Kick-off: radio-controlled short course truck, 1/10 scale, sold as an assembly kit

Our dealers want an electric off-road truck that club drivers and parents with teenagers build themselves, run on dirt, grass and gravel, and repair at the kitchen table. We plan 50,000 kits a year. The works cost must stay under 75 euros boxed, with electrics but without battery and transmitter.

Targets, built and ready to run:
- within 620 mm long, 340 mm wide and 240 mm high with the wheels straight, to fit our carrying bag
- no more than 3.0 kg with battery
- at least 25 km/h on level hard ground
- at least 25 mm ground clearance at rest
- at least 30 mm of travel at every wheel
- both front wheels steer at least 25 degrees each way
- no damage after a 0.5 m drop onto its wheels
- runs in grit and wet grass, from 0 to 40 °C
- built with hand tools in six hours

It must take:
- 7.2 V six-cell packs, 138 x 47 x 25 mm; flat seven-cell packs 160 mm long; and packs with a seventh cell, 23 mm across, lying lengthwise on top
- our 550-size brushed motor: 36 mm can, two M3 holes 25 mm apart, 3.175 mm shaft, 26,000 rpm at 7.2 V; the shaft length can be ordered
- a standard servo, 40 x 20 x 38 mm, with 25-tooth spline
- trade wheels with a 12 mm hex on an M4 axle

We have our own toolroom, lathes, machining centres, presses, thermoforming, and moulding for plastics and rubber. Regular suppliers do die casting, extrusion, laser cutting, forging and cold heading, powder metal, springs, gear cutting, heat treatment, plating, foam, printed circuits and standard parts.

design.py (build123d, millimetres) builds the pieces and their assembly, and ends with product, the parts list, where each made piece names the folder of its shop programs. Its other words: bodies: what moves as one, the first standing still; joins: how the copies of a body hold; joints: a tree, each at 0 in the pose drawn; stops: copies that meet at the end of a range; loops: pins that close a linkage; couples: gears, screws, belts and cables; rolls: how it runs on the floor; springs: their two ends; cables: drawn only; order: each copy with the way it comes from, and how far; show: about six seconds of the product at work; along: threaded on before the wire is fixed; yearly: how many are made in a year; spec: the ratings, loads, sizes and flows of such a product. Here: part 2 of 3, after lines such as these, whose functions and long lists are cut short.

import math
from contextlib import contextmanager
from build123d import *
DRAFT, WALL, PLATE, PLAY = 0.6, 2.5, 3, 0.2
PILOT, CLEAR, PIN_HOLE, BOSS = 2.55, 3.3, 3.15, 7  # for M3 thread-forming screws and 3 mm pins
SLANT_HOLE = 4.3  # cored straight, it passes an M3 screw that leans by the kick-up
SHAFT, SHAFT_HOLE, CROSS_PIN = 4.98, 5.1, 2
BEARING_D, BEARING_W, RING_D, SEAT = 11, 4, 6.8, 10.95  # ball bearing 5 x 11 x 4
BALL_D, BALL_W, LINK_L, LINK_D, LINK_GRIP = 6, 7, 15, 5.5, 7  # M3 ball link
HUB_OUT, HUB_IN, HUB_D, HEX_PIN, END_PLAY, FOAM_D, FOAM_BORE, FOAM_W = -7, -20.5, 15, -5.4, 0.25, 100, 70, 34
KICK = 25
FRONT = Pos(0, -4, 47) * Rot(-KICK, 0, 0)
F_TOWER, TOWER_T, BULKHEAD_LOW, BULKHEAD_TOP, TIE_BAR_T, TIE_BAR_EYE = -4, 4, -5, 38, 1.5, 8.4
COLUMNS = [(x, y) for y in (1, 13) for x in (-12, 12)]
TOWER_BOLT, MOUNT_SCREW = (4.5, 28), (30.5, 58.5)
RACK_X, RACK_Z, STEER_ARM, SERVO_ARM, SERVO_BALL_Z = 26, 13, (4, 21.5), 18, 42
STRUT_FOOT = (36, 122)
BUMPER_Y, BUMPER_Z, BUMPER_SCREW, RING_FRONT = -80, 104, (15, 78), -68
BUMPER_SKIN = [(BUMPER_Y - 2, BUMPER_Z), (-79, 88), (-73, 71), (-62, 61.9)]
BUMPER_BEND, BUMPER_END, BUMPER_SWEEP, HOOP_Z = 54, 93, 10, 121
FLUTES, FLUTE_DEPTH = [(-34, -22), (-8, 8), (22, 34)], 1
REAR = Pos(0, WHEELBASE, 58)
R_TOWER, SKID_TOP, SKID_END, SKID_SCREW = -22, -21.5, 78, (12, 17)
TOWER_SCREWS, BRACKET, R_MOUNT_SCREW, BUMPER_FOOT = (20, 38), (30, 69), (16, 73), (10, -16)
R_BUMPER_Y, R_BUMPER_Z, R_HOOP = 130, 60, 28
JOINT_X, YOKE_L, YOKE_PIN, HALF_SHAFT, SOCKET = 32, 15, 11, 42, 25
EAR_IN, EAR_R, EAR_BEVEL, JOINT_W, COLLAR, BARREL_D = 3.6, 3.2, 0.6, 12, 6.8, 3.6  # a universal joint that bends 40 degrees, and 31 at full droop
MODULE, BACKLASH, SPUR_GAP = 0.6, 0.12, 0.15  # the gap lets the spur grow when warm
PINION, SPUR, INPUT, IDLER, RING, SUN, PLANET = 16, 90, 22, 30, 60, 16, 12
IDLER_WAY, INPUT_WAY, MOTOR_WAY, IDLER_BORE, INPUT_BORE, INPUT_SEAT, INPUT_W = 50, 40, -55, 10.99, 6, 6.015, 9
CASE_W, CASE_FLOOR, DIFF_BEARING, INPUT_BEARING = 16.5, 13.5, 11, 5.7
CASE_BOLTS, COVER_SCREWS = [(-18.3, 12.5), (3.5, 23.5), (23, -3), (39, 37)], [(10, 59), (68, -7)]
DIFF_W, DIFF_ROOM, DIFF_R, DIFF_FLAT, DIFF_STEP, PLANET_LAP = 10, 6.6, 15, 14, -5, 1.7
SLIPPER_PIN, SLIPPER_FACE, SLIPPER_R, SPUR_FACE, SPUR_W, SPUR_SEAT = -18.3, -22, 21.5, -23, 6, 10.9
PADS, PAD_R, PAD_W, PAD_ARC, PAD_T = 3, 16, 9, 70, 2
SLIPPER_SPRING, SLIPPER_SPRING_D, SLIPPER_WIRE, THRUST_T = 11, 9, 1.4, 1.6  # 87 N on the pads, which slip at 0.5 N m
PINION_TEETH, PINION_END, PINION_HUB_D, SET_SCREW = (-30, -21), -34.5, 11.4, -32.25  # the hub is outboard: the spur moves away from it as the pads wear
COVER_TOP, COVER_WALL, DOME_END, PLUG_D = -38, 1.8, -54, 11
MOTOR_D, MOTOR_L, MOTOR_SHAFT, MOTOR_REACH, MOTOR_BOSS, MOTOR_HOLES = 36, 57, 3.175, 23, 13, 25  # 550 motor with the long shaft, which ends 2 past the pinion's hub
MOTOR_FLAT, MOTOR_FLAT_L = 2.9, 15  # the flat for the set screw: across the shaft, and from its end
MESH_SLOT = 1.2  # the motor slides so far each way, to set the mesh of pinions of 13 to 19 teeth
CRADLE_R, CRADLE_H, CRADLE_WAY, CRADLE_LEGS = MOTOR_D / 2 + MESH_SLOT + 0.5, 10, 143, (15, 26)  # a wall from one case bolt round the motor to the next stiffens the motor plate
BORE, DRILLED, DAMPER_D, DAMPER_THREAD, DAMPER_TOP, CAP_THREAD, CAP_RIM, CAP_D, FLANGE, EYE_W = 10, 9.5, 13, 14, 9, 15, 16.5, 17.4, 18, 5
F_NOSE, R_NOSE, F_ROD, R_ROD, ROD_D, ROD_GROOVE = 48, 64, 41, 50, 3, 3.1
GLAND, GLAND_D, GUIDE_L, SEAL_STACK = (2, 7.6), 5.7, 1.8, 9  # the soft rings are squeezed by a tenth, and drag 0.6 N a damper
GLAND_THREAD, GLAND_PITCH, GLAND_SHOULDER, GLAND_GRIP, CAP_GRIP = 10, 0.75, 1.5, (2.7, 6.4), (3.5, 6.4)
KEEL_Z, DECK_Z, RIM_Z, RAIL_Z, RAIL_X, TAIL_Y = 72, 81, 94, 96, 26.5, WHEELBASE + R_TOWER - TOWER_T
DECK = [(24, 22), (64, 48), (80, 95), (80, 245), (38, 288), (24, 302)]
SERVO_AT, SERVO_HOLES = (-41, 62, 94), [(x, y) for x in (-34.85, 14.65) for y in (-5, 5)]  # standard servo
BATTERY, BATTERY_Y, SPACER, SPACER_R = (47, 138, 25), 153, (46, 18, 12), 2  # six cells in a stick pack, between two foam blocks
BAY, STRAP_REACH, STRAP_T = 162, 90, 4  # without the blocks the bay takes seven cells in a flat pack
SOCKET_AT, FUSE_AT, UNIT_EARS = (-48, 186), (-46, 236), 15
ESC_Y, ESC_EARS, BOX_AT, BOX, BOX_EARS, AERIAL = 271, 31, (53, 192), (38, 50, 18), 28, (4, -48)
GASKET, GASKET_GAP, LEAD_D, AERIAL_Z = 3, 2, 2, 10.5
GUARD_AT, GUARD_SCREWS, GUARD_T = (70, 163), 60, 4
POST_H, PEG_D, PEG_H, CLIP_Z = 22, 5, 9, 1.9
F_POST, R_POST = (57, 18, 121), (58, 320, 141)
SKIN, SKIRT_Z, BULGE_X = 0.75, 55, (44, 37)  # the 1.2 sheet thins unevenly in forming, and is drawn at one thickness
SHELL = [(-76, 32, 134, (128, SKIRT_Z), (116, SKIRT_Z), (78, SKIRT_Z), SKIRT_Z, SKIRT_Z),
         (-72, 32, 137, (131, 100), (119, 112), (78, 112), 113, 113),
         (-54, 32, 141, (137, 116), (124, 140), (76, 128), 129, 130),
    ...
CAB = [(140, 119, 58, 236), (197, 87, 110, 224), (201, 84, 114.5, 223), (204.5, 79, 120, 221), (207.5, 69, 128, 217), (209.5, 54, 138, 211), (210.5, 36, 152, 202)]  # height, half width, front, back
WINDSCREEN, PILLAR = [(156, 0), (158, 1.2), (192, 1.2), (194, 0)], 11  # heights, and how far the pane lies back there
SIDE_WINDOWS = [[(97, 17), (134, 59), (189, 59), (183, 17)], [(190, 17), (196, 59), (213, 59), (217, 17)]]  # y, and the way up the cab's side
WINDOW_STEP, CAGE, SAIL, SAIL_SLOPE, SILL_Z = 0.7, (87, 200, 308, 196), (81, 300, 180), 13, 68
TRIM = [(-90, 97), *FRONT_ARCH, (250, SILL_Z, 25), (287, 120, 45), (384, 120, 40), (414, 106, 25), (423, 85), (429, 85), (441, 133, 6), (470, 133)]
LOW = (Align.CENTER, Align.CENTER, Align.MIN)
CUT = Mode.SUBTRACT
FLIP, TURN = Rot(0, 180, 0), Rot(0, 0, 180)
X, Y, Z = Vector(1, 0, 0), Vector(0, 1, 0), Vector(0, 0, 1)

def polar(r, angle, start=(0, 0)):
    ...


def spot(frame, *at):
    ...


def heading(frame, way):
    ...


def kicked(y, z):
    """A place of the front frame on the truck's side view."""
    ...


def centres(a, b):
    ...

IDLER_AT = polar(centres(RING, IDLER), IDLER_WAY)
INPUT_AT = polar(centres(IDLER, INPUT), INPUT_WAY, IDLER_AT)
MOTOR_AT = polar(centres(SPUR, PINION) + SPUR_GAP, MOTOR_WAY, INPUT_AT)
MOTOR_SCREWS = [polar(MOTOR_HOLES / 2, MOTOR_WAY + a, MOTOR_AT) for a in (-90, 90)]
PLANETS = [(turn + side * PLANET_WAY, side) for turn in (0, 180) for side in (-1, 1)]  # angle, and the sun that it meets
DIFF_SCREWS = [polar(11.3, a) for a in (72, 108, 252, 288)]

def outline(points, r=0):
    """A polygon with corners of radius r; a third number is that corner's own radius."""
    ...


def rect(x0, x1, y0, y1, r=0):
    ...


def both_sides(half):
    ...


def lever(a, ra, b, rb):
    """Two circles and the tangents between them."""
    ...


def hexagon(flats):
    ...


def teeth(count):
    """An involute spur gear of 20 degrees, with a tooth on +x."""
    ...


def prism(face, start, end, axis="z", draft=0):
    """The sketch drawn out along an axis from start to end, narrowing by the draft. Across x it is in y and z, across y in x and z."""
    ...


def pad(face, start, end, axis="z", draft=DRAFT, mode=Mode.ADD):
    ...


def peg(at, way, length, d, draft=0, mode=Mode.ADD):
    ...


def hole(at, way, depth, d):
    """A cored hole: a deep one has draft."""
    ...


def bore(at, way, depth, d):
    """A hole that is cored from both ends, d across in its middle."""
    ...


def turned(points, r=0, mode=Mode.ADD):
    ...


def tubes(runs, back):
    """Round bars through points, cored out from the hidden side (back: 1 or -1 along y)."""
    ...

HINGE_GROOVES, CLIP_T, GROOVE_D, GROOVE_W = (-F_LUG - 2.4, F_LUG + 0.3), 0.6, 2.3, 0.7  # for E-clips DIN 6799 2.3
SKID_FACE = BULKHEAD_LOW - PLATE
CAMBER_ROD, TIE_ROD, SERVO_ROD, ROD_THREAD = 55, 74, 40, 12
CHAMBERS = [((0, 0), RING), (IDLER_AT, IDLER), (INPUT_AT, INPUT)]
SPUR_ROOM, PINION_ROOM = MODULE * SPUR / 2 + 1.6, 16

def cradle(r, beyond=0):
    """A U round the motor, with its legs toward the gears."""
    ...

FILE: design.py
def make_gearbox_half(s):
    """s: 1 the left half, -1 the right one with the motor plate."""
    face, floor, inward = s * CASE_W, s * CASE_FLOOR, Z * -s
    with BuildPart() as half:
        pad(outline([(R_TOWER, SKID_TOP), (22, SKID_TOP, 2), (28, -2, 6), (24, 14, 4), (45, 34, 6), (36, 43, 4), (R_TOWER, 43)]), floor, face)
        if s < 0:
            pad(lever(INPUT_AT, SPUR_ROOM + 2, MOTOR_AT, PINION_ROOM + 2), floor, face)
            for end in (face, floor + CRADLE_H):
                pad(cradle(CRADLE_R + WALL), floor, end)
            room = prism(cradle(CRADLE_R, 3), floor + CRADLE_H, floor, draft=DRAFT)
            add(room.fillet(WALL / 2, room.faces().sort_by(Axis.Z)[0].edges()), mode=CUT)
            for at, centre in zip(COVER_SCREWS, (INPUT_AT, MOTOR_AT)):
                pad(lever(centre, 9, at, 4.5), floor, face)
                peg((*at, face), inward, 8, BOSS, DRAFT)
                bore((*at, face), inward, 8, PILOT)
            for at, d in ((MOTOR_AT, MOTOR_BOSS + 0.3), *[(at, CLEAR) for at in MOTOR_SCREWS]):
                pad(lever(polar(-MESH_SLOT, MOTOR_WAY, at), d / 2, polar(MESH_SLOT, MOTOR_WAY, at), d / 2), face, floor, draft=0, mode=CUT)
        for at, count in CHAMBERS:
            peg((*at, floor), inward, CASE_FLOOR, MODULE * count + 7, DRAFT)
        for at in CASE_BOLTS:
            peg((*at, floor), inward, CASE_FLOOR, BOSS, DRAFT)
        for z in TOWER_SCREWS:
            pad(rect(R_TOWER, R_TOWER + 8, z - 3.2, z + 3.2), floor, s * (SKID_SCREW[0] - 3.2))
            hole((R_TOWER, z, s * SKID_SCREW[0]), X, 8, PILOT)
        for y in (SKID_SCREW[1], -SKID_SCREW[1]):
            pad(rect(y - 3.2, y + 3.2, SKID_TOP, SKID_TOP + 9.2), floor, s * (SKID_SCREW[0] - 3.2))
            hole((y, SKID_TOP, s * SKID_SCREW[0]), Y, 7.8, PILOT)
        for at, count in CHAMBERS:
            hole((*at, 0), -inward, CASE_FLOOR, MODULE * count + 3)
        for at, z, through in (((0, 0), DIFF_BEARING, True), (INPUT_AT, INPUT_BEARING, s < 0)):
            peg((*at, floor), inward, CASE_FLOOR - z, 15 if z > 10 else 17, DRAFT)
            hole((*at, s * z), -inward, BEARING_W, SEAT)
            peg((*at, s * (z + BEARING_W)), -inward, (CASE_W if through else CASE_FLOOR) - z - BEARING_W, 9, DRAFT, CUT)
        peg((*IDLER_AT, floor), inward, CASE_FLOOR - BEARING_W - 0.1, 9.4, 8)
        peg((*IDLER_AT, s * BEARING_W), -inward, 8.3, 5.2, DRAFT, CUT)
        for at in CASE_BOLTS:
            hole((*at, face if s > 0 else 0), -Z, CASE_W, CLEAR + PLAY if s > 0 else PILOT + 0.05)
    return half.part


def make_gear_cover():
    top = COVER_TOP
    with BuildPart() as cover:
        pad(lever(INPUT_AT, SPUR_ROOM + COVER_WALL, MOTOR_AT, PINION_ROOM + COVER_WALL), -CASE_W, top - COVER_WALL)
        peg((*INPUT_AT, top), -Z, top - DOME_END, 19, 3)
        for at, centre in zip(COVER_SCREWS, (INPUT_AT, MOTOR_AT)):
            pad(lever(centre, 9, at, 4.5), -CASE_W, -CASE_W - WALL, draft=0)
            hole((*at, -CASE_W), -Z, WALL, CLEAR)
        pad(lever(INPUT_AT, SPUR_ROOM, MOTOR_AT, PINION_ROOM), -CASE_W, top, mode=CUT)
        peg((*INPUT_AT, top), -Z, top - DOME_END - COVER_WALL, 19 - 2 * COVER_WALL, 3, CUT)
        hole((*INPUT_AT, DOME_END), Z, COVER_WALL, PLUG_D)  # a 7 mm socket reaches the slipper's nut here
    return cover.part


def make_cover_plug():
    neck = PLUG_D / 2 + 0.2
    with BuildPart() as plug:
        turned([(0, -1.6), (7.5, -1.6, 0.8), (7.5, 0), (neck, 0), (neck, COVER_WALL), (neck + 0.4, COVER_WALL + 0.4), (neck - 0.6, COVER_WALL + 2.2), (4, COVER_WALL + 2.2), (3.8, 0), (0, 0)])
    return plug.part


def make_gear(count, start, end, bore_d):
    with BuildPart() as gear:
        extrude(Plane.XY.offset(start) * teeth(count), end - start, Z)
        peg((0, 0, start), Z, end - start, bore_d, mode=CUT)
    return gear.part


def make_input_gear():
    return make_gear(INPUT, -INPUT_W / 2, INPUT_W / 2, INPUT_BORE)


def make_idler_gear():
    return make_gear(IDLER, -BEARING_W, BEARING_W, IDLER_BORE)


def make_planet_gear():
    end = DIFF_ROOM - 0.15
    with BuildPart() as planet:
        add(make_gear(PLANET, -PLANET_LAP, end, 2.1))
        turned([(1.05, -PLANET_LAP), (2.65, -PLANET_LAP), (2.65, -end), (1.05, -end)])
    return planet.part


def make_pinion(tapped=True):
    with BuildPart() as pinion:
        add(make_gear(PINION, *PINION_TEETH, 3.2))
        peg((0, 0, PINION_END), Z, PINION_TEETH[0] - PINION_END, PINION_HUB_D)
        peg((0, 0, PINION_END), Z, PINION_TEETH[0] - PINION_END, 3.2, mode=CUT)
        if tapped:
            peg((0, 0, SET_SCREW), X, 6, 3, mode=CUT)
    return pinion.part


THRUST_COLLAR = [(SHAFT_HOLE / 2, 0), (RING_D / 2 - 0.05, 0), (RING_D / 2, 0.4), (4.8, 0.4), (4.8, THRUST_T), (SHAFT_HOLE / 2, THRUST_T)]


def pad_plan(width):
    """A curved strip with round ends, on the slipper's friction circle."""
    a, r = PAD_ARC / 2, width / 2
    side = lambda radius, s: [polar(radius, s * k * a) for k in (-1, 0, 1)]
    end = lambda s: [polar(r, s * a + turn, polar(PAD_R, s * a)) for turn in (90 - 90 * s, 180 - 90 * s, 270 - 90 * s)]
    return Face(Wire([Edge.make_three_point_arc(*arc) for arc in (side(PAD_R + r, 1), end(1), side(PAD_R - r, -1), end(-1))]))


def make_spur_gear():
    """It runs on a ball bearing, which also takes the thrust of the slipper's spring."""
    back = SPUR_FACE - SPUR_W
    with BuildPart() as spur:
        add(make_gear(SPUR, back, SPUR_FACE, 9))
        turned([(8.2, back), (24, back), (23.8, SPUR_FACE - 3.9), (8.4, SPUR_FACE - 3.9)], mode=CUT)
        hole((0, 0, back), Z, BEARING_W, SPUR_SEAT)
        with PolarLocations(0, PADS):
            pad(pad_plan(PAD_W + PLAY), SPUR_FACE, SLIPPER_FACE - PAD_T, draft=0, mode=CUT)
    return spur.part


def make_slipper_pad():  # a pressed phenolic friction compound, with a friction of 0.35
    with BuildPart() as lining:
        pad(pad_plan(PAD_W), 0, PAD_T, draft=0)
    return lining.part


def make_thrust_collar():
    """It leads the spring's load onto the inner ring of the spur's bearing."""
    with BuildPart() as collar:
        turned(THRUST_COLLAR)
    return collar.part


def make_slipper_plate():
    with BuildPart() as plate:
        turned([(SHAFT_HOLE / 2, SLIPPER_FACE), (SLIPPER_R, SLIPPER_FACE), (SLIPPER_R, SLIPPER_FACE + WALL), (7, SLIPPER_FACE + WALL), (7, -CASE_W - 0.5), (SHAFT_HOLE / 2, -CASE_W - 0.5)])
        pad(rect(-5.2, 5.2, -1.05, 1.05), -CASE_W, SLIPPER_PIN - CROSS_PIN / 2, draft=0, mode=CUT)
    return plate.part


def make_disc(d, thick, bore_d=0):
    with BuildPart() as disc:
        Cylinder(d / 2, thick, align=LOW)
        if bore_d:
            Hole(bore_d / 2)
    return disc.part


BAND, INPUT_END, INPUT_STEP = INPUT_BEARING - END_PLAY, INPUT_BEARING + BEARING_W + 1, SPUR_FACE - SPUR_W - 2
INPUT_SHAFT = [(0, INPUT_END), (SHAFT / 2 - 0.3, INPUT_END), (SHAFT / 2, INPUT_END - 0.3), (SHAFT / 2, BAND), (2.8, BAND),
               (INPUT_SEAT / 2, INPUT_W / 2), (INPUT_SEAT / 2, -INPUT_W / 2), (RING_D / 2, -INPUT_W / 2), (RING_D / 2, -BAND), (SHAFT / 2, -BAND),  # the gear is pressed on up to this collar
               (SHAFT / 2, INPUT_STEP), (1.77, INPUT_STEP - 0.6), (1.77, INPUT_STEP - 1.6), (2, INPUT_STEP - 1.8), (2, -48.1), (1.6, -48.5), (0, -48.5)]


def make_input_shaft():
    with BuildPart() as shaft:
        turned(INPUT_SHAFT)
        peg((-5, 0, SLIPPER_PIN), X, 10, CROSS_PIN + 0.05, mode=CUT)
    return shaft.part


def diff_outline(r, flat):
    return Face(Wire.make_circle(r)).intersect(rect(-20, 20, -flat, flat)).faces()[0]


def make_ring_gear():
    with BuildPart() as ring:
        add(make_gear(RING, DIFF_STEP, DIFF_ROOM - PLAY, 10))
        pad(diff_outline(DIFF_R + 0.05, DIFF_FLAT + 0.05), DIFF_STEP, DIFF_ROOM, draft=0, mode=CUT)
    return ring.part


def diff_end(s):
    """The end wall on side s, with the seats of the planets' pins."""
    peg((0, 0, s * DIFF_ROOM), Z * s, DIFF_W - DIFF_ROOM, 2 * DIFF_R + 2.6)
    peg((0, 0, s * DIFF_W), Z * s, DIFF_BEARING - DIFF_W - END_PLAY, RING_D)
    hole((0, 0, s * DIFF_ROOM), Z * s, 5, SHAFT_HOLE)
    for angle, _ in PLANETS:
        hole((*polar(centres(SUN, PLANET), angle), s * DIFF_ROOM), Z * s, 1.6, 2.05)


def make_diff_case():
    with BuildPart() as case:
        peg((0, 0, -DIFF_ROOM), Z, DIFF_ROOM + DIFF_STEP, 2 * DIFF_R + 2.6)
        pad(diff_outline(DIFF_R, DIFF_FLAT), DIFF_STEP, DIFF_ROOM)
        pad(diff_outline(13.2, 12.2), DIFF_ROOM, -DIFF_ROOM, mode=CUT)
        for at in DIFF_SCREWS:
            peg((*at, -DIFF_ROOM), Z, 2 * DIFF_ROOM, 5.6, DRAFT)
            hole((*at, DIFF_ROOM), -Z, 2 * DIFF_ROOM, 2.15)
        diff_end(-1)
    return case.part


def make_diff_cover():
    with BuildPart() as cover:
        diff_end(1)
        for at in DIFF_SCREWS:
            hole((*at, DIFF_ROOM), Z, 4, 2.8)
    return cover.part


SUN_TEETH, SUN_END = (PLANET_LAP + 0.3, DIFF_ROOM - 0.15), JOINT_X - COLLAR - 0.4


def make_sun_gear():
    with BuildPart() as sun:
        extrude(Plane.XY.offset(SUN_TEETH[0]) * teeth(SUN), SUN_TEETH[1] - SUN_TEETH[0], Z)
        turned([(0, 0.1), (3.25, 0.1), (3.25, 3), (SHAFT / 2, 3), (SHAFT / 2, SUN_END - 0.3), (SHAFT / 2 - 0.3, SUN_END), (0, SUN_END)])
        peg((0, 0, 0), Z, 4.3, 2.6, mode=CUT)
        peg((-5, 0, JOINT_X - YOKE_PIN), X, 10, CROSS_PIN + 0.05, mode=CUT)
    return sun.part


# Chassis, bumpers and mounts

NOSE, RAMP = kicked(F_TOWER, BULKHEAD_TOP), math.tan(math.radians(KICK))
RAMP_END = NOSE[0] + (NOSE[1] - KEEL_Z) / RAMP

SERVO = Pos(*SERVO_AT) * Rot(0, 0, 90) * FLIP
STRAP_Z, STRAP_CLIP = KEEL_Z + WALL + BATTERY[2], STRAP_T + 0.7


def keel(inset):
    """The channel down the middle of the chassis, or the room in it."""
    lift = inset / math.cos(math.radians(KICK))
    side = outline([(0, NOSE[1] + NOSE[0] * RAMP + lift), (RAMP_END + (lift - inset) / RAMP, KEEL_Z + inset), (TAIL_Y - inset * 1.2, KEEL_Z + inset), (TAIL_Y - inset, 120), (0, 120)])
    x = RAIL_X - inset
    across = [(x - 0.15, KEEL_Z), (x + 0.2, 120)] if inset else [(x - 0.15, KEEL_Z), (x, DECK_Z), (x - 0.4, 120)]
    return prism(side, -40, 40, "x") & prism(outline(both_sides(across)), 0, 320, "y")

def make_chassis():
    top, floor = DECK_Z + WALL, KEEL_Z + WALL
    inside = [(24, 25), (62, 49.6), (77.5, 95.4), (77.5, 244), (36.2, 286.3), (24, 298.5)]
    with BuildPart() as chassis:
        pad(outline(both_sides([(*p, 12 * (p[0] > 30)) for p in DECK])), DECK_Z, RIM_Z)
        pad(outline(both_sides([(*p, 10 * (p[0] > 30)) for p in inside])), RIM_Z, top, mode=CUT)
        add(keel(0))
        pad(outline([(0, RAIL_Z), (TAIL_Y - 20, RAIL_Z), (TAIL_Y - 5, 102), (TAIL_Y + 1, 102), (TAIL_Y + 1, 130), (0, 130)]), -40, 40, "x", 0, CUT)
        add(keel(WALL), mode=CUT)
        add(FRONT * prism(rect(-40, 40, -40, F_TOWER), 0, 90), mode=CUT)  # the nose lies against the tower
        for y in (42, BATTERY_Y - BAY / 2 - 1, BATTERY_Y + BAY / 2 + 1):
            pad(rect(-25, 25, y - 1, y + 1), floor, RIM_Z - 3)
        bosses = [(*tuple(spot(SERVO, *at))[:2], SERVO_AT[2] - 2.5) for at in SERVO_HOLES] + [(s * ESC_EARS, ESC_Y, RAIL_Z) for s in (1, -1)]
        bosses += [(s * x, y, top + 6) for s in (1, -1) for x, y in (STRUT_FOOT, *[(GUARD_AT[0], GUARD_AT[1] + k * GUARD_SCREWS) for k in (1, -1)])]
        bosses += [(x, y + s * UNIT_EARS, top + 6) for x, y in (SOCKET_AT, FUSE_AT) for s in (1, -1)]
        for x, y, z in bosses:
            peg((x, y, top), Z, z - top, BOSS, DRAFT)
            bore((x, y, DECK_Z), Z, z - DECK_Z, PILOT - 0.05)
        pad(lever(SERVO_AT[:2], 7.2, (SERVO_AT[0], SERVO_AT[1] + 8), 5.7), DECK_Z, top, draft=0, mode=CUT)
        for s in (1, -1):
            peg((0, BATTERY_Y + s * STRAP_REACH, floor), Z, STRAP_Z - POST_H - floor, 9)
            hole((0, BATTERY_Y + s * STRAP_REACH, KEEL_Z), Z, 6, CLEAR)
            hole((BOX_AT[0], BOX_AT[1] + s * BOX_EARS, DECK_Z), Z, WALL, CLEAR)
            for z in TOWER_SCREWS:
                hole(spot(REAR, s * SKID_SCREW[0], R_TOWER - TOWER_T, z), -Y, 3.2, CLEAR)
        for at in COLUMNS:
            hole(spot(FRONT, *at, BULKHEAD_TOP + WALL / 2) - Z * 3, Z, 6, SLANT_HOLE)
    return chassis.part


def make_side_guard():
    reach, y = 55, GUARD_SCREWS
    with BuildPart() as guard:
        pad(outline([(-5, -y - 6), (reach - 14, -y - 6), (reach, 8 - y), (reach, y - 8), (reach - 14, y + 6), (-5, y + 6)], 4), -GUARD_T, 0)
        pad(outline([(5, 2 - y), (reach - 17, 2 - y), (reach - 7, 12 - y), (reach - 7, y - 12), (reach - 17, y - 2), (5, y - 2)], 4), 0, -GUARD_T, mode=CUT)
        pad(outline([(reach - 13, -y - 3), (reach - 0.5, 9 - y, 6), (reach - 0.5, y - 9, 6), (reach - 13, y + 3), (reach - 15, y + 1), (reach - 3.5, y - 10, 4), (reach - 3.5, 10 - y, 4), (reach - 15, -y - 1)]), 0, 23)
        for s in (1, -1):
            pad(outline([(s * (y + 5), 4), (s * (y - 10), 24), (s * (y + 5), 24)]), 30, 60, "x", 0, CUT)
            hole((0, s * y, 0), -Z, GUARD_T, CLEAR)
    return guard.part


def make_battery_strap():  # the top cell of a hump pack stands lengthwise in its window
    end = STRAP_REACH + 8
    with BuildPart() as strap:
        pad(outline(both_sides([(8, -end), (8, 10 - end), (21, -72), (21, 72), (8, end - 10), (8, end)]), 5), 0, STRAP_T)
        pad(outline(both_sides([(0, -84), (13, -68), (13, 68), (0, 84)]), 4), STRAP_T, 0, mode=CUT)
        for s in (1, -1):
            hole((0, s * STRAP_REACH, 0), Z, STRAP_T, PEG_D + 0.4)
    return strap.part


def make_post(flange=((4.2, POST_H - 3), (7.5, POST_H - 1.2), (7.5, POST_H)), clip=CLIP_Z):
    with BuildPart() as post:
        turned([(0, 0), (4.2, 0), *flange, (PEG_D / 2, POST_H), (PEG_D / 2, POST_H + PEG_H, 2.4), (0, POST_H + PEG_H)])
        hole((0, 0, 0), Z, POST_H - 1.5, PILOT + 0.05)
        bore((0, -3, POST_H + clip), Y, 6, 1.5)
    return post.part


def make_battery_post():
    return make_post([(4.2, POST_H)], STRAP_CLIP)


def box_plan(inset=0):
    return rect(inset - BOX[0] / 2, BOX[0] / 2 - inset, inset - BOX[1] / 2, BOX[1] / 2 - inset, 5 - inset)


LEAD_GROOVES = (-3, 3)


def make_receiver_box():
    with BuildPart() as box:
        pad(box_plan(), 0, BOX[2])
        pad(lever((12, -BOX[1] / 2 + 6), 5, AERIAL, 6), 0, WALL)
        peg((*AERIAL, WALL), Z, AERIAL_Z - WALL, 9.4, DRAFT)
        hole((*AERIAL, 0), Z, AERIAL_Z - PLATE, 6.2)
        hole((*AERIAL, AERIAL_Z), -Z, PLATE, CLEAR)
        for s in (1, -1):
            peg((0, s * BOX_EARS, 0), Z, BOX[2], 7.6, DRAFT)
            peg((0, s * BOX_EARS, BOX[2]), Z, GASKET_GAP, 5.6)  # the lid seats here
            bore((0, s * BOX_EARS, 0), Z, BOX[2] + GASKET_GAP, PILOT - 0.15)
        pad(box_plan(2), BOX[2], 2, mode=CUT)
        for y in LEAD_GROOVES:  # the gasket grips the leads in these
            peg((-BOX[0] / 2, y, BOX[2]), X, 3, LEAD_D, mode=CUT)
    return box.part


def make_receiver_gasket():
    with BuildPart() as gasket:
        pad(box_plan(), 0, GASKET, draft=0)
        pad(box_plan(3), 0, GASKET, draft=0, mode=CUT)
    return gasket.part


def make_receiver_lid():
    with BuildPart() as lid:
        pad(box_plan(), 0, 6, draft=10)
        for s in (1, -1):
            pad(lever((0, s * 20), 4, (0, s * BOX_EARS), 4), 0, WALL)
            hole((0, s * BOX_EARS, 0), Z, WALL, CLEAR)
        pad(box_plan(2), 0, 4, draft=10, mode=CUT)
    return lid.part


def make_aerial_nut():
    with BuildPart() as nut:
        pad(hexagon(8.5), 0, 6, draft=0)
        turned([(0, 6), (3.8, 6), (3.6, 15, 1.5), (0, 15)])
        hole((0, 0, 0), Z, 7.7, PILOT)
        hole((0, 0, 15), -Z, 6.3, 3.1)
    return nut.part


BUMPER_LINE = [*BUMPER_SKIN[:-1], kicked(-56, SKID_FACE - PLATE), kicked(5, SKID_FACE - PLATE)]
BUMPER_TAIL = (BUMPER_LINE[-1][0] + 3, BUMPER_LINE[-1][1])


def bumper_y(x):
    return BUMPER_Y + max(abs(x) - BUMPER_BEND, 0) * BUMPER_SWEEP / (BUMPER_END - BUMPER_BEND)


def make_front_bumper():
    on = lambda x, z: (x, bumper_y(x), z)
    inner = [BUMPER_TAIL, kicked(7.5, SKID_FACE), (*kicked(-55, SKID_FACE), 12), (-70.5, 72.6, 12), (-76.1, 88.8, 40), (BUMPER_Y + 1, BUMPER_Z)]
    skin = [BUMPER_LINE[0], (*BUMPER_LINE[1], 40), (*BUMPER_LINE[2], 14), (*BUMPER_LINE[3], 14), BUMPER_LINE[4]]
    sunk = SKID_FACE - PLATE + FLUTE_DEPTH
    flute = [(-90, 80), (-77, 80), (-72.1, 71.5, 13), (*kicked(-55.7, sunk), 13), kicked(-14, sunk), kicked(-6, sunk - 2 * FLUTE_DEPTH), (-90, 20)]
    with BuildPart() as bumper:
        pad(outline(skin + inner), -60, 60, "x", 0)
        pad(outline(both_sides([(19, 30), (22, 48, 10), (41, 62, 8), (BUMPER_BEND + 1, BUMPER_Z + 1)])), -90, 10, "y", 0, Mode.INTERSECT)
        for k in range(-2, 3):
            peg((21 * k, -90, 90), Y, 20, 12.5, mode=CUT)
        for start, end in FLUTES:
            pad(outline(flute), start, end, "x", 0, CUT)
        for s in (1, -1):
            x, z = s * BUMPER_SCREW[0], BUMPER_SCREW[1]
            pad(outline([(RING_FRONT, z - 5), (RING_FRONT, z + 5), (-75.5, z + 5), (-72, z - 5)]), x - 5, x + 5, "x", 0)
            peg((x, RING_FRONT - PLATE, z), -Y, 7, 7.5, mode=CUT)
            hole((x, RING_FRONT, z), -Y, PLATE, CLEAR)
        for at in COLUMNS[:2]:
            hole(spot(FRONT, *at, SKID_FACE - PLATE / 2) - Z * 3, Z, 6, SLANT_HOLE)
        hoop = [(80, BUMPER_Z), (71, HOOP_Z), (BUMPER_BEND, HOOP_Z)]
        tubes([(7.4, [on(x, BUMPER_Z) for x in (-BUMPER_END, -BUMPER_BEND, BUMPER_BEND, BUMPER_END)]), (5.6, [on(*p) for p in both_sides(hoop)]),
               *[(5.4, [on(s * 41, HOOP_Z), on(s * 52, BUMPER_Z)]) for s in (1, -1)]], 1)
    return bumper.part


MOUNT_PAD = [kicked(F_TOWER - TOWER_T - t, TOWER_BOLT[1] + h) for t, h in ((0, -6), (0, 6), (PLATE, 6), (PLATE, -6))]
RING_LOW = MOUNT_PAD[0][1]


def make_bumper_mount():
    front, back, top, wall = RING_FRONT + 4.5, -24, 82, 3.7
    with BuildPart() as mount:
        pad(rect(-36, 36, front, back, 19), RING_LOW, top)
        pad(rect(wall - 36, 36 - wall, front + wall, back - wall, 19 - wall), top, RING_LOW, mode=CUT)
        pad(rect(-11, 11, back - 1, MOUNT_PAD[0][0]), RING_LOW, RING_LOW + PLATE, draft=0)
        pad(outline(MOUNT_PAD), -11, 11, "x", 0)
        for s in (1, -1):
            pad(rect(s * BUMPER_SCREW[0] - 3, s * BUMPER_SCREW[0] + 3, RING_FRONT, front + 1.5), top - 8, top, draft=0)
            hole((s * BUMPER_SCREW[0], RING_FRONT, BUMPER_SCREW[1]), Y, 9, PILOT + 0.05)
            hole(spot(FRONT, s * TOWER_BOLT[0], F_TOWER - TOWER_T - PLATE / 2, TOWER_BOLT[1]) - Y * 3, Y, 6, SLANT_HOLE)
    return mount.part


def make_front_body_mount():
    x, y, top = F_POST
    slab = lambda low, high: FRONT.inverse() * prism(rect(-70, 70, 0, 50), low, high)
    with BuildPart() as mount:
        pad(outline(both_sides([(14, 70), (26, 54, 2), (35, 54, 2), (41, 82)])), F_TOWER, F_TOWER + PLATE, "y", 0)
        add(slab(top - 2, top + 20), mode=CUT)
        add(slab(top - 4, top) & prism(outline(both_sides([(42, F_TOWER), (x - 5, -17, 3), (x + 6, -17, 5), (x + 6, -4, 5), (48, 4, 5)])), 60, 100))
        for s in (1, -1):
            peg((s * MOUNT_SCREW[0], F_TOWER, MOUNT_SCREW[1]), Y, 6.5, BOSS)
            hole((s * MOUNT_SCREW[0], F_TOWER, MOUNT_SCREW[1]), Y, 6.5, PILOT)
            hole(spot(FRONT.inverse(), s * x, y, top - 2) - Z * 3.5, Z, 7, SLANT_HOLE + 0.5)
    return mount.part


R_POST_AT = spot(REAR.inverse(), *R_POST)


def make_rear_body_mount():
    x, y, top = R_POST_AT
    with BuildPart() as mount:
        pad(outline(both_sides([(x + 6, R_TOWER, 3), (x + 6, y + 6, 5), (20, y + 3)])), top - 4, top)
        pad(rect(-23, 23, R_TOWER, R_TOWER + PLATE + 0.05), top - 4, R_MOUNT_SCREW[1] - 4.5)
        pad(rect(-53, 53, R_TOWER, R_TOWER + PLATE + 0.05), top - 4, top - 9.5)  # a rib out to the posts
        for s in (1, -1):
            hole((s * x, y, top), -Z, 4, CLEAR)
            hole((s * R_MOUNT_SCREW[0], R_TOWER, R_MOUNT_SCREW[1]), Y, 4, CLEAR)
    return mount.part


BRACKET_END = R_BUMPER_Y - 3.5


def make_bumper_bracket():
    with BuildPart() as bracket:
        for s in (1, -1):
            pad(rect(s * BRACKET[0] - 2, s * BRACKET[0] + 2, R_TOWER + 8, BRACKET_END - 8), -3, 3, draft=0)
            for y, way in ((R_TOWER, Y), (BRACKET_END, -Y)):
                peg((s * BRACKET[0], y, 0), way, 10, BOSS)
                hole((s * BRACKET[0], y, 0), way, 9.5, PILOT)
        for y in (10, 55, 100):
            peg((-BRACKET[0], y, 0), X, 2 * BRACKET[0], 4)
    return bracket.part


LEG_FOOT = (SKID_END + 3.5, BUMPER_FOOT[1] + 10)
LEG = [(13 + 0.75 * (z - LEG_FOOT[1]), y, z) for y, z in ((R_BUMPER_Y, R_BUMPER_Z), (R_BUMPER_Y, R_BUMPER_Z - 8), (LEG_FOOT[0], LEG_FOOT[1] + 8), LEG_FOOT)]


def make_rear_bumper():
    y, z = R_BUMPER_Y, R_BUMPER_Z
    with BuildPart() as bumper:
        pad(outline(both_sides([(17, BUMPER_FOOT[1] - 5), (19, LEG_FOOT[1] + 2)]), 2), SKID_END, SKID_END + 3.5, "y", 0)
        for s in (1, -1):
            pad(lever((s * BRACKET[0], z), 4, (s * BRACKET[0], z + R_HOOP), 4), BRACKET_END, y, "y", 0)
        tubes([(6.6, [(-86, y, z), (86, y, z)]), (5.6, [(x, y, v) for x, v in both_sides([(80, z), (69, z + R_HOOP)])]),
               *[(6, [(s * x, *rest) for x, *rest in LEG]) for s in (1, -1)], *[(5.4, [(s * 4, y, z), (s * 20, y, z + R_HOOP)]) for s in (1, -1)]], 1)
        for s in (1, -1):
            hole((s * BRACKET[0], BRACKET_END, BRACKET[1]), Y, 3.5, CLEAR)
            hole((s * BUMPER_FOOT[0], SKID_END, BUMPER_FOOT[1]), Y, 3.5, CLEAR)
    return bumper.part


# Body shell

def spans(points):
    """The pieces of the smooth curve that rounds off a run of points, as three control points each."""
    middles = [points[0], *((a + b) / 2 for a, b in zip(points[1:-2], points[2:-1])), points[-1]]
    return list(zip(middles, points[1:-1], middles[1:]))


def lower_body(inset):
    """Bonnet, wings, doors and bed as one smooth solid, inside the outer skin by the inset."""
    cage = [[Vector(x, y + bow * (x / 145) ** 2, z) for x, z in both_sides([(sill, SKIRT_Z), *middle, (BULGE_X[0], foot), (BULGE_X[1], top), (0, top + (top > SKIRT_Z))])]
            for y, bow, sill, *middle, foot, top in SHELL]

    def inside(i, j):
        at = lambda a, b: cage[min(max(i + a, 0), len(cage) - 1)][min(max(j + b, 0), len(cage[0]) - 1)]
        along, across = (sum(((at(k * a, k * b) - at(0, 0)).normalized() * k for k in (1, -1) if at(k * a, k * b) != at(0, 0)), Vector()) for a, b in ((1, 0), (0, 1)))
        point = at(0, 0) + across.cross(along).normalized() * inset * 1.1
        return point if at(0, 0).Z > SKIRT_Z else Vector(point.X, point.Y, SKIRT_Z)

    rows = [spans([inside(i, j) for j in range(len(cage[0]))]) for i in range(len(cage))]
    skin = [Face.make_bezier_surface(list(patch)) for strip in zip(*rows) for patch in zip(*(spans(line) for line in zip(*strip)))]
    rim = Wire([edge for face in skin for edge in face.edges() if abs(edge.center().Z - SKIRT_Z) < 0.01])
    return Solid(Shell([*skin, Face(rim)])).fix()


def cab(inset):
    def ring(z, half, front, back, sunk, down):
        half, front, back = (size + s * inset * (1.25 - down) for size, s in ((half, -1), (front, 1), (back, -1)))
        bowed = lambda x, behind=0: (x, front + x / 7 + behind)
        pillar = min(PILLAR, half / 3.6)
        plan = [(*bowed(0, sunk), 4 * half), bowed(half - pillar - 2, sunk), bowed(half - pillar), (*bowed(half), 9 - inset), (half, back, 10 - inset)]
        return Pos(0, 0, z - inset * down) * outline(both_sides(plan)).outer_wire()

    foot, eaves = CAB[:2]
    downs = [0.4, 0.6, 0.8, 0.9, 1, 1]  # how much of the inset goes downward
    screen = [(*(a + (b - a) * (z - foot[0]) / (eaves[0] - foot[0]) for a, b in zip(foot, eaves)), sunk) for z, sunk in WINDSCREEN]
    rings = [ring(*row, downs[0]) for row in [(*foot, 0), *screen]] + [ring(*row, 0, down) for row, down in zip(CAB[1:], downs)]
    return Solid.make_loft(rings, True)


def rounded(solid, r):
    return solid.fillet(r, solid.faces().sort_by(Axis.Z)[-1].edges())


def body_form(inset):
    """The solid that the shell is the skin of; with the skin's thickness as inset it is the forming tool."""
    (x, front, back, top), (foot, wide, *_), (eaves, narrow, *_) = CAGE, *CAB[:2]
    half = 18 - inset
    side = Plane((wide, 0, foot), x_dir=Y, z_dir=(eaves - foot, 0, wide - narrow)).offset(-inset * 1.05)
    with BuildPart() as form:
        add(cab(inset))
        for pane in SIDE_WINDOWS:
            recess = side * prism(outline(pane, 5), 0.5, -WINDOW_STEP, draft=64)
            add([recess, recess.mirror(Plane.YZ)], mode=CUT)
        add(rounded(prism(rect(inset - x, x - inset, front, back - inset, 18 - inset), foot, top - inset, draft=8), 6 - inset))  # the roll cage
        for s in (1, -1):
            add(Pos(s * SAIL[0], *SAIL[1:]) * Rot(-SAIL_SLOPE, 0, 0) * rounded(prism(rect(-half, half, inset - 40, 125, half - 0.5), -35, -inset, draft=20), 4.5 - inset))
        add(lower_body(inset))
        for px, py, pz in (F_POST, R_POST):  # flat seats for the posts
            with Locations((px, py, 0), (-px, py, 0)):
                peg((0, 0, pz + POST_H + SKIN - inset), Z, 3, 16 + inset, -50, CUT)
                peg((0, 0, pz + POST_H + SKIN - inset), -Z, 4, 17 - inset, -55)
    return form.part


def make_body():
    with BuildPart() as shell:
        add(body_form(0))
        add(body_form(SKIN), mode=CUT)
        pad(outline([*TRIM, (TRIM[-1][0], 0), (TRIM[0][0], 0)]), -200, 200, "x", 0, CUT)
        for x, y, z in (F_POST, R_POST):
            for s in (1, -1):
                peg((s * x, y, z), Z, 30, PEG_D + 1, mode=CUT)
    return shell.part


# Bought parts

def make_screw(length, d=3):
    """A button head socket screw; a screw pin is the same with a plain shank above its thread."""
    with BuildPart() as screw:
        turned([(0, -length), (0.38 * d, -length), (d / 2, 0.12 * d - length), (d / 2, 0), (0.95 * d, 0), (0.95 * d, 0.1 * d), (0.72 * d, 0.46 * d, 0.7 * d), (0.42 * d, 0.55 * d), (0, 0.55 * d)])
        pad(hexagon(2 if d == 3 else 1.5), 0.55 * d, 0.2 * d, draft=0, mode=CUT)
    return screw.part


def make_flange_screw(length):
    with BuildPart() as screw:
        add(Pos(0, 0, 0.7) * make_screw(length + 0.7))
        Cylinder(4, 0.7, align=LOW)
    return screw.part


def make_set_screw():
    with BuildPart() as screw:
        turned([(0, -4), (1.15, -4), (1.5, -3.65), (1.5, 0), (0, 0)])
        pad(hexagon(1.5), 0, -1.5, draft=0, mode=CUT)
    return screw.part


def make_lock_nut(d):
    flats, body, high = {3: (5.5, 2.4, 4), 4: (7, 3.2, 5)}[d]
    with BuildPart() as nut:
        pad(hexagon(flats), 0, body, draft=0)
        turned([(0, body), (0.47 * flats, body), (0.47 * flats, high, 0.6), (0, high)])
        Hole(d / 2)
    return nut.part


def make_wheel_nut():
    with BuildPart() as nut:
        add(Pos(0, 0, 0.8) * make_lock_nut(4))
        add(make_disc(10, 0.8, 4))
    return nut.part


def make_dowel(d, length):
    with BuildPart() as pin:
        Cylinder(d / 2, length, align=LOW)
        chamfer(pin.edges().filter_by(GeomType.CIRCLE), d / 10)
    return pin.part


def make_spring_pin():
    with BuildPart() as pin:
        add(make_dowel(CROSS_PIN, JOINT_W))
        Hole(CROSS_PIN / 2 - 0.4)
        pad(rect(-0.12, 0.12, -CROSS_PIN, 0), 0, JOINT_W, draft=0, mode=CUT)
    return pin.part


def make_e_clip():
    with BuildPart() as clip:
        add(make_disc(6, CLIP_T, 2.3))
        pad(outline([(0, -0.97), (1, -0.97), (3.2, -1.8), (3.2, 1.8), (1, 0.97), (0, 0.97)]), 0, CLIP_T, draft=0, mode=CUT)
    return clip.part


def make_o_ring():
    with BuildPart() as ring:
        Torus(2.15, 0.75)
    return ring.part


def make_link_end():
    with BuildPart() as end:
        pad(lever((0, 0), 4.8, (0, 8), 2.4), -1.4, 1.4, "y", 0)
        turned([(0, 5.5), (1.6, 5.5), (LINK_D / 2, 7), (LINK_D / 2, LINK_L), (0, LINK_L)])
        Sphere(BALL_D / 2 + 0.03, rotation=(90, 0, 0), mode=CUT)
        peg((0, 0, LINK_L), -Z, 8.5, 3, mode=CUT)
    return end.part


def make_link_ball():
    with BuildPart() as ball:
        Sphere(BALL_D / 2)
        Cylinder(1.95, BALL_W)
        Hole(1.52)
    return ball.part

def make_body_clip():
    grip = PEG_D / 2 + 0.55
    with BuildPart() as clip:
        with BuildLine() as wire:
            Line((8, 0), (-9, 0))
            loop = TangentArc((-9, 0), (-6, 4.2), tangent=(-1, 0))
            waist = TangentArc(loop @ 1, polar(grip, 125), tangent=loop % 1)
            TangentArc(waist @ 1, (4, 1.6), tangent=waist % 1)
        with BuildSketch(Plane((8, 0, 0), z_dir=(-1, 0, 0))):
            Circle(0.5)
        sweep(path=wire.line)
    return clip.part

def make_motor():
    with BuildPart() as motor:
        turned([(0, 4.5), (MOTOR_BOSS / 2, 4.5), (MOTOR_BOSS / 2, 0), (MOTOR_D / 2, 0, 1), (MOTOR_D / 2, -MOTOR_L, 1), (5, -MOTOR_L), (5, -MOTOR_L - 3), (0, -MOTOR_L - 3)])
        peg((0, 0, 4.5), -Z, 10, MOTOR_SHAFT + 0.04, mode=CUT)
        for s in (1, -1):
            peg((s * MOTOR_HOLES / 2, 0, 0), -Z, 6, 3, mode=CUT)
            pad(rect(s * 12 - 0.25, s * 12 + 0.25, -2, 2), -MOTOR_L, -MOTOR_L - 6, draft=0)  # terminals
            pad(rect(-6, 6, s * 15.5, s * 19), -50, -42, draft=0, mode=CUT)  # vents
    return motor.part


def make_motor_shaft():
    with BuildPart() as shaft:
        peg((0, 0, MOTOR_REACH), -Z, MOTOR_REACH + 5.4, MOTOR_SHAFT)
        pad(rect(MOTOR_FLAT - MOTOR_SHAFT / 2, MOTOR_SHAFT, -MOTOR_SHAFT, MOTOR_SHAFT), MOTOR_REACH - MOTOR_FLAT_L, MOTOR_REACH, draft=0, mode=CUT)
    return shaft.part


def make_servo():
    with BuildPart() as servo:
        pad(rect(-30.3, 10.1, -10, 10, 1), -26.7, 10, draft=0)
        pad(rect(-37.35, 17.15, -10, 10, 1.6), 0, 2.5, draft=0)
        pad(lever((0, 0), 6.5, (-8, 0), 5), 10, 11.6, draft=0)
        peg((0, 0, 9.6), Z, 2, 6.3, mode=CUT)
        with Locations(*SERVO_HOLES):
            Hole(2.2, 3)
    return servo.part


def servo_spline(grow):
    return outline([polar(2.95 + grow - 0.3 * (k % 2), 7.2 * k) for k in range(50)])  # 25 teeth, 5.9 across


def make_servo_output():
    with BuildPart() as output:
        peg((0, 0, 9.6), Z, 2.4, 5.9)
        pad(servo_spline(0), 12, 15.4, draft=0)
        peg((0, 0, 15.4), -Z, 5, 3, mode=CUT)
    return output.part


SAVER_FACE = 27


def make_servo_saver():  # its sprung cam gives way in a crash, and is drawn rigid
    with BuildPart() as saver:
        turned([(1.6, 15.4), (1.6, 17.4), (3.5, 17.4), (3.5, SAVER_FACE - 2), (11, SAVER_FACE - 2, 1), (11, 15, 1), (5, 15), (5, 12.2), (2, 12.2), (2, 15.4)])
        pad(lever((-8, 0), 4, (-SERVO_ARM, 0), 3.6), SAVER_FACE - 8, SAVER_FACE, draft=0)
        pad(servo_spline(0.02), 12, 15.4, draft=0, mode=CUT)
        peg((-SERVO_ARM, 0, SAVER_FACE), -Z, 8, PILOT, mode=CUT)
    return saver.part


def screw_ears(reach):
    pad(lever((-reach, 0), 4, (reach, 0), 4), 0, PLATE, draft=0)
    for s in (1, -1):
        hole((s * reach, 0, 0), Z, PLATE, CLEAR)


def make_speed_controller():
    with BuildPart() as unit:
        pad(rect(-25, 25, -16, 16, 2), 0, 17, draft=2)
        with Locations((-8, 0, 0)), GridLocations(3.6, 0, 7, 1):
            pad(rect(-0.9, 0.9, -13, 13), 17, 24, draft=2)
        peg((16, 0, 17), Z, 1.5, 6)  # on and set button
        screw_ears(ESC_EARS)
    return unit.part


SOCKET_H, PLUG_H, POLES = 14, 9, 3.6


def make_battery_socket():
    with BuildPart() as socket:
        add(make_block((16, 9, SOCKET_H), 1))
        pad(rect(-6.85, 6.85, -3.15, 3.15, 1), SOCKET_H - 7.2, SOCKET_H, draft=0, mode=CUT)
        screw_ears(UNIT_EARS)
    return socket.part


def make_battery_plug():
    with BuildPart() as plug:
        add(make_block((16, 9, PLUG_H), 1))
        pad(rect(-6.8, 6.8, -3.1, 3.1, 1), 0, -7, draft=0)
    return plug.part


def make_fuse_holder():
    with BuildPart() as holder:
        add(make_block((22, 13, 22), 2))
        screw_ears(UNIT_EARS)
    return holder.part


def make_block(sizes, r):
    with BuildPart() as block:
        pad(rect(-sizes[0] / 2, sizes[0] / 2, -sizes[1] / 2, sizes[1] / 2, r), 0, sizes[2], draft=0)
    return block.part



def made(material, finish, **more):
    return dict(material=material, finish=finish, **more)


def thread(male, d, pitch, start, end, x=0):
    return {"male": male, "d": d, "pitch": pitch, "from": [x, 0, start], "to": [x, 0, end]}


def rod_threads(length, left=False):
    """M3 at both ends of a link's rod; a turnbuckle's is left-handed at the -z end."""
    return [{**thread(True, ROD_D, 0.5, s * length / 2, s * (length / 2 - ROD_THREAD)), "left": left and s < 0} for s in (1, -1)]


def bought(name, material="steel", finish="steel", **more):
    return dict(bought=name, material=material, finish=finish, **more)


def forming_screw(length, d=3, more=""):
    return bought(f"thread-forming button head socket screw M{d:g}x{length}{more}", finish="blackened steel", threads=[thread(True, d, -d / 6, 0, -length)])


def screw_pin(length, threaded):
    return bought(f"screw pin 3x{length}, button socket head, thread-forming tip", threads=[thread(True, 3, -0.5, threaded - length, -length)])


NYLON, FILLED, GREY = made("PA6", "black plastic"), made("PA6-GF30", "black plastic"), made("PA6-GF30", "#77787a plastic")
ACETAL, SINTERED = made("acetal (POM)", "black plastic"), made("sintered steel", "steel")
STEEL, PLATED, WHITE_SPRING = made("bolt steel 23MnB4", "steel"), made("bolt steel 23MnB4", "zinc steel"), made("spring steel", "white paint")
BEARING, BALL_LINK = "ball bearing MR115 5x11x4", "ball link M3, nylon with hollow steel ball"
MOTOR = f"brushed DC motor 550, 12 turns, 7.2 V, 26000 rpm, with suppression capacitors, long shaft {MOTOR_SHAFT} x {MOTOR_REACH} mm from the mounting face, flat {MOTOR_FLAT} x {MOTOR_FLAT_L}"
SERVO_UNIT = "hobby servo standard 55 g, waterproof, 6 V, 0.6 N m"
PIECES = {
    "Body shell": made("PC", "clear"), "Chassis": GREY, "Side guard": NYLON, "Battery strap": NYLON, "Battery post": NYLON, "Battery spacer": made("foam", "black foam"), "Post": NYLON,
    "Receiver box": NYLON, "Receiver gasket": made("foam", "black foam"), "Receiver lid": NYLON, "Aerial nut": made("PA6", "#1c3fb4 plastic"),
    "Front bumper": made("PA6", "#303032 plastic"), "Bumper mount": NYLON, "Front body mount": NYLON, "Rear body mount": NYLON, "Bumper bracket": NYLON, "Rear bumper": NYLON,
    "Bulkhead": GREY, "Front tower": FILLED, "Front skid": FILLED, "Tie bar": made("steel DC01", "zinc steel"), "Hinge pin": PLATED,
    "Front arm": NYLON, "Caster block": FILLED, "Steering block": FILLED, "Bellcrank": ACETAL, "Servo bellcrank": ACETAL, "Drag link": GREY,
    **{name: {**PLATED, "threads": rod_threads(length, left)} for name, length, left in (("Camber rod", CAMBER_ROD, True), ("Tie rod", TIE_ROD, True), ("Servo rod", SERVO_ROD, False))},
    "Wheel": made("ABS", "#d2d4d5 paint", inside="black plastic"), "Tyre": made("rubber NR", "black rubber"), "Tyre foam": made("foam", "grey foam"), "Hex hub": GREY,
    "Front axle": PLATED, "Rear axle": PLATED,
    **{f"{end} damper body": made("PA6", "#6a6b6d plastic", threads=[thread(True, DAMPER_THREAD, 1, DAMPER_TOP + 1.5, CAP_THREAD),
                                                                  thread(True, GLAND_THREAD, GLAND_PITCH, *(nose - SEAL_STACK + z for z in GLAND_GRIP[::-1]))])
       for end, nose in (("Front", F_NOSE), ("Rear", R_NOSE))},
    "Bottom cap": {**NYLON, "threads": [thread(False, GLAND_THREAD, GLAND_PITCH, *CAP_GRIP)]},
    "Damper cap": {**NYLON, "threads": [thread(False, DAMPER_THREAD, 1, DAMPER_TOP, CAP_THREAD)]}, "Diaphragm": made("rubber NBR", "black rubber"),
    "Rod guide": ACETAL, "Piston": made("acetal (POM)", "white plastic"), "Front damper rod": STEEL, "Rear damper rod": STEEL, "Spring retainer": NYLON,
    "Upper retainer": NYLON, "Preload spacer": NYLON, "Bump stop": made("rubber EPDM", "#1c55c8 rubber"), "Front spring": WHITE_SPRING, "Rear spring": WHITE_SPRING,
    "Rear tower": FILLED, "Rear skid": FILLED, "Rear arm": NYLON, "Axle carrier": FILLED,
    "Drive yoke": FILLED, "Joint block": ACETAL, "Joint barrel": made("bolt steel 23MnB4", "blackened steel"), "Inner driveshaft": FILLED, "Outer driveshaft": FILLED,
    "Left gearbox half": GREY, "Right gearbox half": GREY, "Gear cover": NYLON, "Cover plug": made("rubber NBR", "black rubber"),
    "Pinion": SINTERED, "Spur gear": ACETAL, "Slipper plate": SINTERED, "Slipper pad": made("bakelite", "#6b4a2b plastic"), "Thrust collar": SINTERED, "Slipper spring": made("spring steel", "steel"),
    "Input shaft": STEEL, "Input gear": SINTERED, "Idler gear": SINTERED, "Ring gear": SINTERED,
    "Differential case": made("PA6-GF30", "#d9d6c4 plastic"), "Differential cover": made("PA6-GF30", "#d9d6c4 plastic"), "Sun gear": made("case-hardening steel 16MnCr5", "steel"), "Planet gear": made("alloy steel 42CrMo4", "steel"),
    **{f"Screw M3x{length}": forming_screw(length) for length in (10, 14, 18, 25)}, "Screw M2.5x10": forming_screw(10, 2.5),
    **{f"Flange screw M3x{length}": forming_screw(length, more=", flange 8") for length in (10, 14)},
    **{f"Screw pin 3x{length}": screw_pin(length, threaded) for length, threaded in ((10, 7), (14, 9), (26, 7), (44, 6))},
    "Machine screw M3x6, thread lock": {"bought": "ISO7380 M3x6"}, "Machine screw M3x8, thread lock": {"bought": "ISO7380 M3x8"},
    "Machine screw M3x16": {"bought": "ISO7380 M3x16"}, "Set screw, thread lock": {"bought": "ISO4026 M3x4"},
    "Lock nut M3": {"bought": "ISO10511 M3"}, "Lock nut M4": {"bought": "ISO10511 M4"}, "Washer M3": {"bought": "ISO7089 M3"}, "Washer M4": {"bought": "ISO7089 M4"},
    "Wheel nut": bought("flanged nylon-insert lock nut M4, flange 10", finish="zinc steel", threads=[thread(False, 4, 0.7, 0, 5.8)]),
    "Grooved pin": bought("grooved pin ISO 8742 2 x 12, grooves in the middle third"),
    "Spring pin": bought("slotted spring pin ISO 8752 2 x 12, heavy duty, 2.82 kN", "spring steel", flexible=True),
    "Cross pin": {"bought": "ISO2338 2x10"}, "Planet pin": {"bought": "ISO2338 2x16"}, "Centre pin": {"bought": "ISO2338 2.5x8"}, "Idler pin": bought("dowel pin ISO 2338 5 h8 x 24"),
    "E-clip": {"bought": "DIN6799 2.3"}, "O-ring": bought("O-ring 2.8x1.5, soft silicone, 50 Shore A", "silicone", "black rubber"),
    "Bearing outer ring": bought(BEARING), "Bearing inner ring": bought(BEARING),
    "Link end": bought(BALL_LINK, "PA6", "black plastic", threads=[thread(False, 3, 0.5, LINK_L, LINK_L - 8)]), "Link ball": bought(BALL_LINK),  # its bore is plain as sold, and a rod of either hand forms its own thread in it
    "Body clip": bought("R-clip 1 mm, for 5 mm pin", "spring steel", flexible=True),
    "Motor": bought(MOTOR, finish="zinc steel", grams=220, threads=[thread(False, 3, 0.5, 0, -5, s * MOTOR_HOLES / 2) for s in (1, -1)]), "Motor shaft": bought(MOTOR),
    "Servo": bought(SERVO_UNIT, "PA6", "#1c3fb4 plastic", grams=54), "Servo output": bought(SERVO_UNIT, "brass", "brass", threads=[thread(False, 3, 0.5, 15.4, 10.4)]),
    "Servo saver": bought("servo saver, 25-tooth spline, arm 18, yields at 0.5 N m", "acetal (POM)", "white plastic"),
    "Speed controller": bought("brushed motor speed controller 8.4 V 60 A, with switch, thermal and low-voltage cut-off and 6 V receiver supply", "ABS", "#1c55c8 plastic", grams=80),
    "Receiver": bought("radio receiver 2.4 GHz, 3 channels, 6 V, built-in aerial, with foam tape", "ABS", "black plastic", grams=10),
    "Battery": bought("NiMH battery pack, 6 cells, 7.2 V 3600 mAh, with leads", "PVC", "#2a2a2c plastic", grams=370),
    **{f"Battery {half}": bought("two-pole keyed battery connector 60 A, with mounting ears", "PA6", "black plastic") for half in ("socket", "plug")},
    "Fuse holder": bought("sealed holder with a 40 A blade fuse", "PA6", "black plastic", grams=10),
}


# Building the truck: where each copy goes, what it moves with, and the way it goes in

places, bodies, order = {}, {"frame": []}, [[]]
joints, loops, joins, stops, couples, springs, wheels, posts = [], [], [], [], [], [], [], []


def copy(name, at, body="frame"):
    places.setdefault(name, []).append(at)
    bodies.setdefault(body, []).append(f"{name}-{len(places[name])}")
    return bodies[body][-1]


def put(copies, at, way, travel):
    order[-1].append({"put": copies, "from": heading(at, way), "travel": travel} if order[-1] else {"put": copies})


def fit(name, at, body="frame", way=Z, travel=30):
    """Places a copy, which comes in from its own direction way."""
    put([new := copy(name, at, body)], at, way, travel)
    return new


@contextmanager
def group(name, at, way, travel=40):
    """What is fitted inside is built aside, and then goes in as one."""
    order.append([])
    yield
    steps = order.pop()
    order[-1].append({"group": name, "steps": steps})
    put(["@" + name], at, way, travel)


def facing(frame, at, way):
    """A place in a frame with its z along way."""
    return frame * Plane(Vector(at), z_dir=way).location


def screw(name, frame, at, way, body="frame"):
    return fit(name, facing(frame, at, way), body, travel=int(name.split(",")[0].rpartition("x")[2]) + 2)


def cross_pin(at, body, travel):
    fit("Cross pin", at * Pos(0, 0, -5), body, Z, travel)


def spring_pin(at, body, seat):
    joins.append([fit("Spring pin", at * Pos(0, 0, -JOINT_W / 2), body, Z, JOINT_W + 2), seat, "press"])


def joint(name, on, at, axis=Z, kind="hinge", **more):
    joints.append({"name": name, "type": kind, "on": on, "moves": name, "at": at.position, "axis": heading(at, axis), **more})


def others(name):
    return {other: 0 for other in ("left bellcrank", "left output", "front left arm", "front right arm", "rear left arm", "rear right arm") if other != name}


def loop(a, b, at, axis=Z, **more):
    loops.append({"between": [a, b], "at": at.position, "axis": heading(at, axis), **more})


def bearing(at, fixed, turning, way, seat):
    rings = [copy("Bearing outer ring", at, fixed), copy("Bearing inner ring", at, turning)]
    put(rings, at, way, 20)
    joins.append([rings[0], seat, "press"])  # a light push fit; the seat's shoulder and the next piece keep the bearing in


def ball_link(ball, toward, body, mount):
    """A ball link on the ball's place (z along its screw), with its shank toward a point."""
    way = (toward - ball.position).normalized()
    end = Plane(ball.position, x_dir=heading(ball, Z).cross(way), z_dir=way).location
    pair = [copy("Link end", end, body), copy("Link ball", ball, mount)]
    put(pair, end, -Z, 12)
    return pair[0]


def link(name, rod, a, b, on, to, way, kind="hinge"):
    """A rod with a ball link at each end, between the balls a and b."""
    with group(name, a, way, 15):
        fit(rod, Plane((a.position + b.position) / 2, z_dir=b.position - a.position).location, name)
        ball_link(a, b.position, name, on)
        ball_link(b, a.position, name, to)
    joint(name, on, a, kind=kind)
    loop(name, to, b, **({"type": "ball"} if kind == "ball" else {}))


def ball_screw(ball, body):
    screw("Screw M3x14", ball, (0, 0, BALL_W / 2), Z, body)
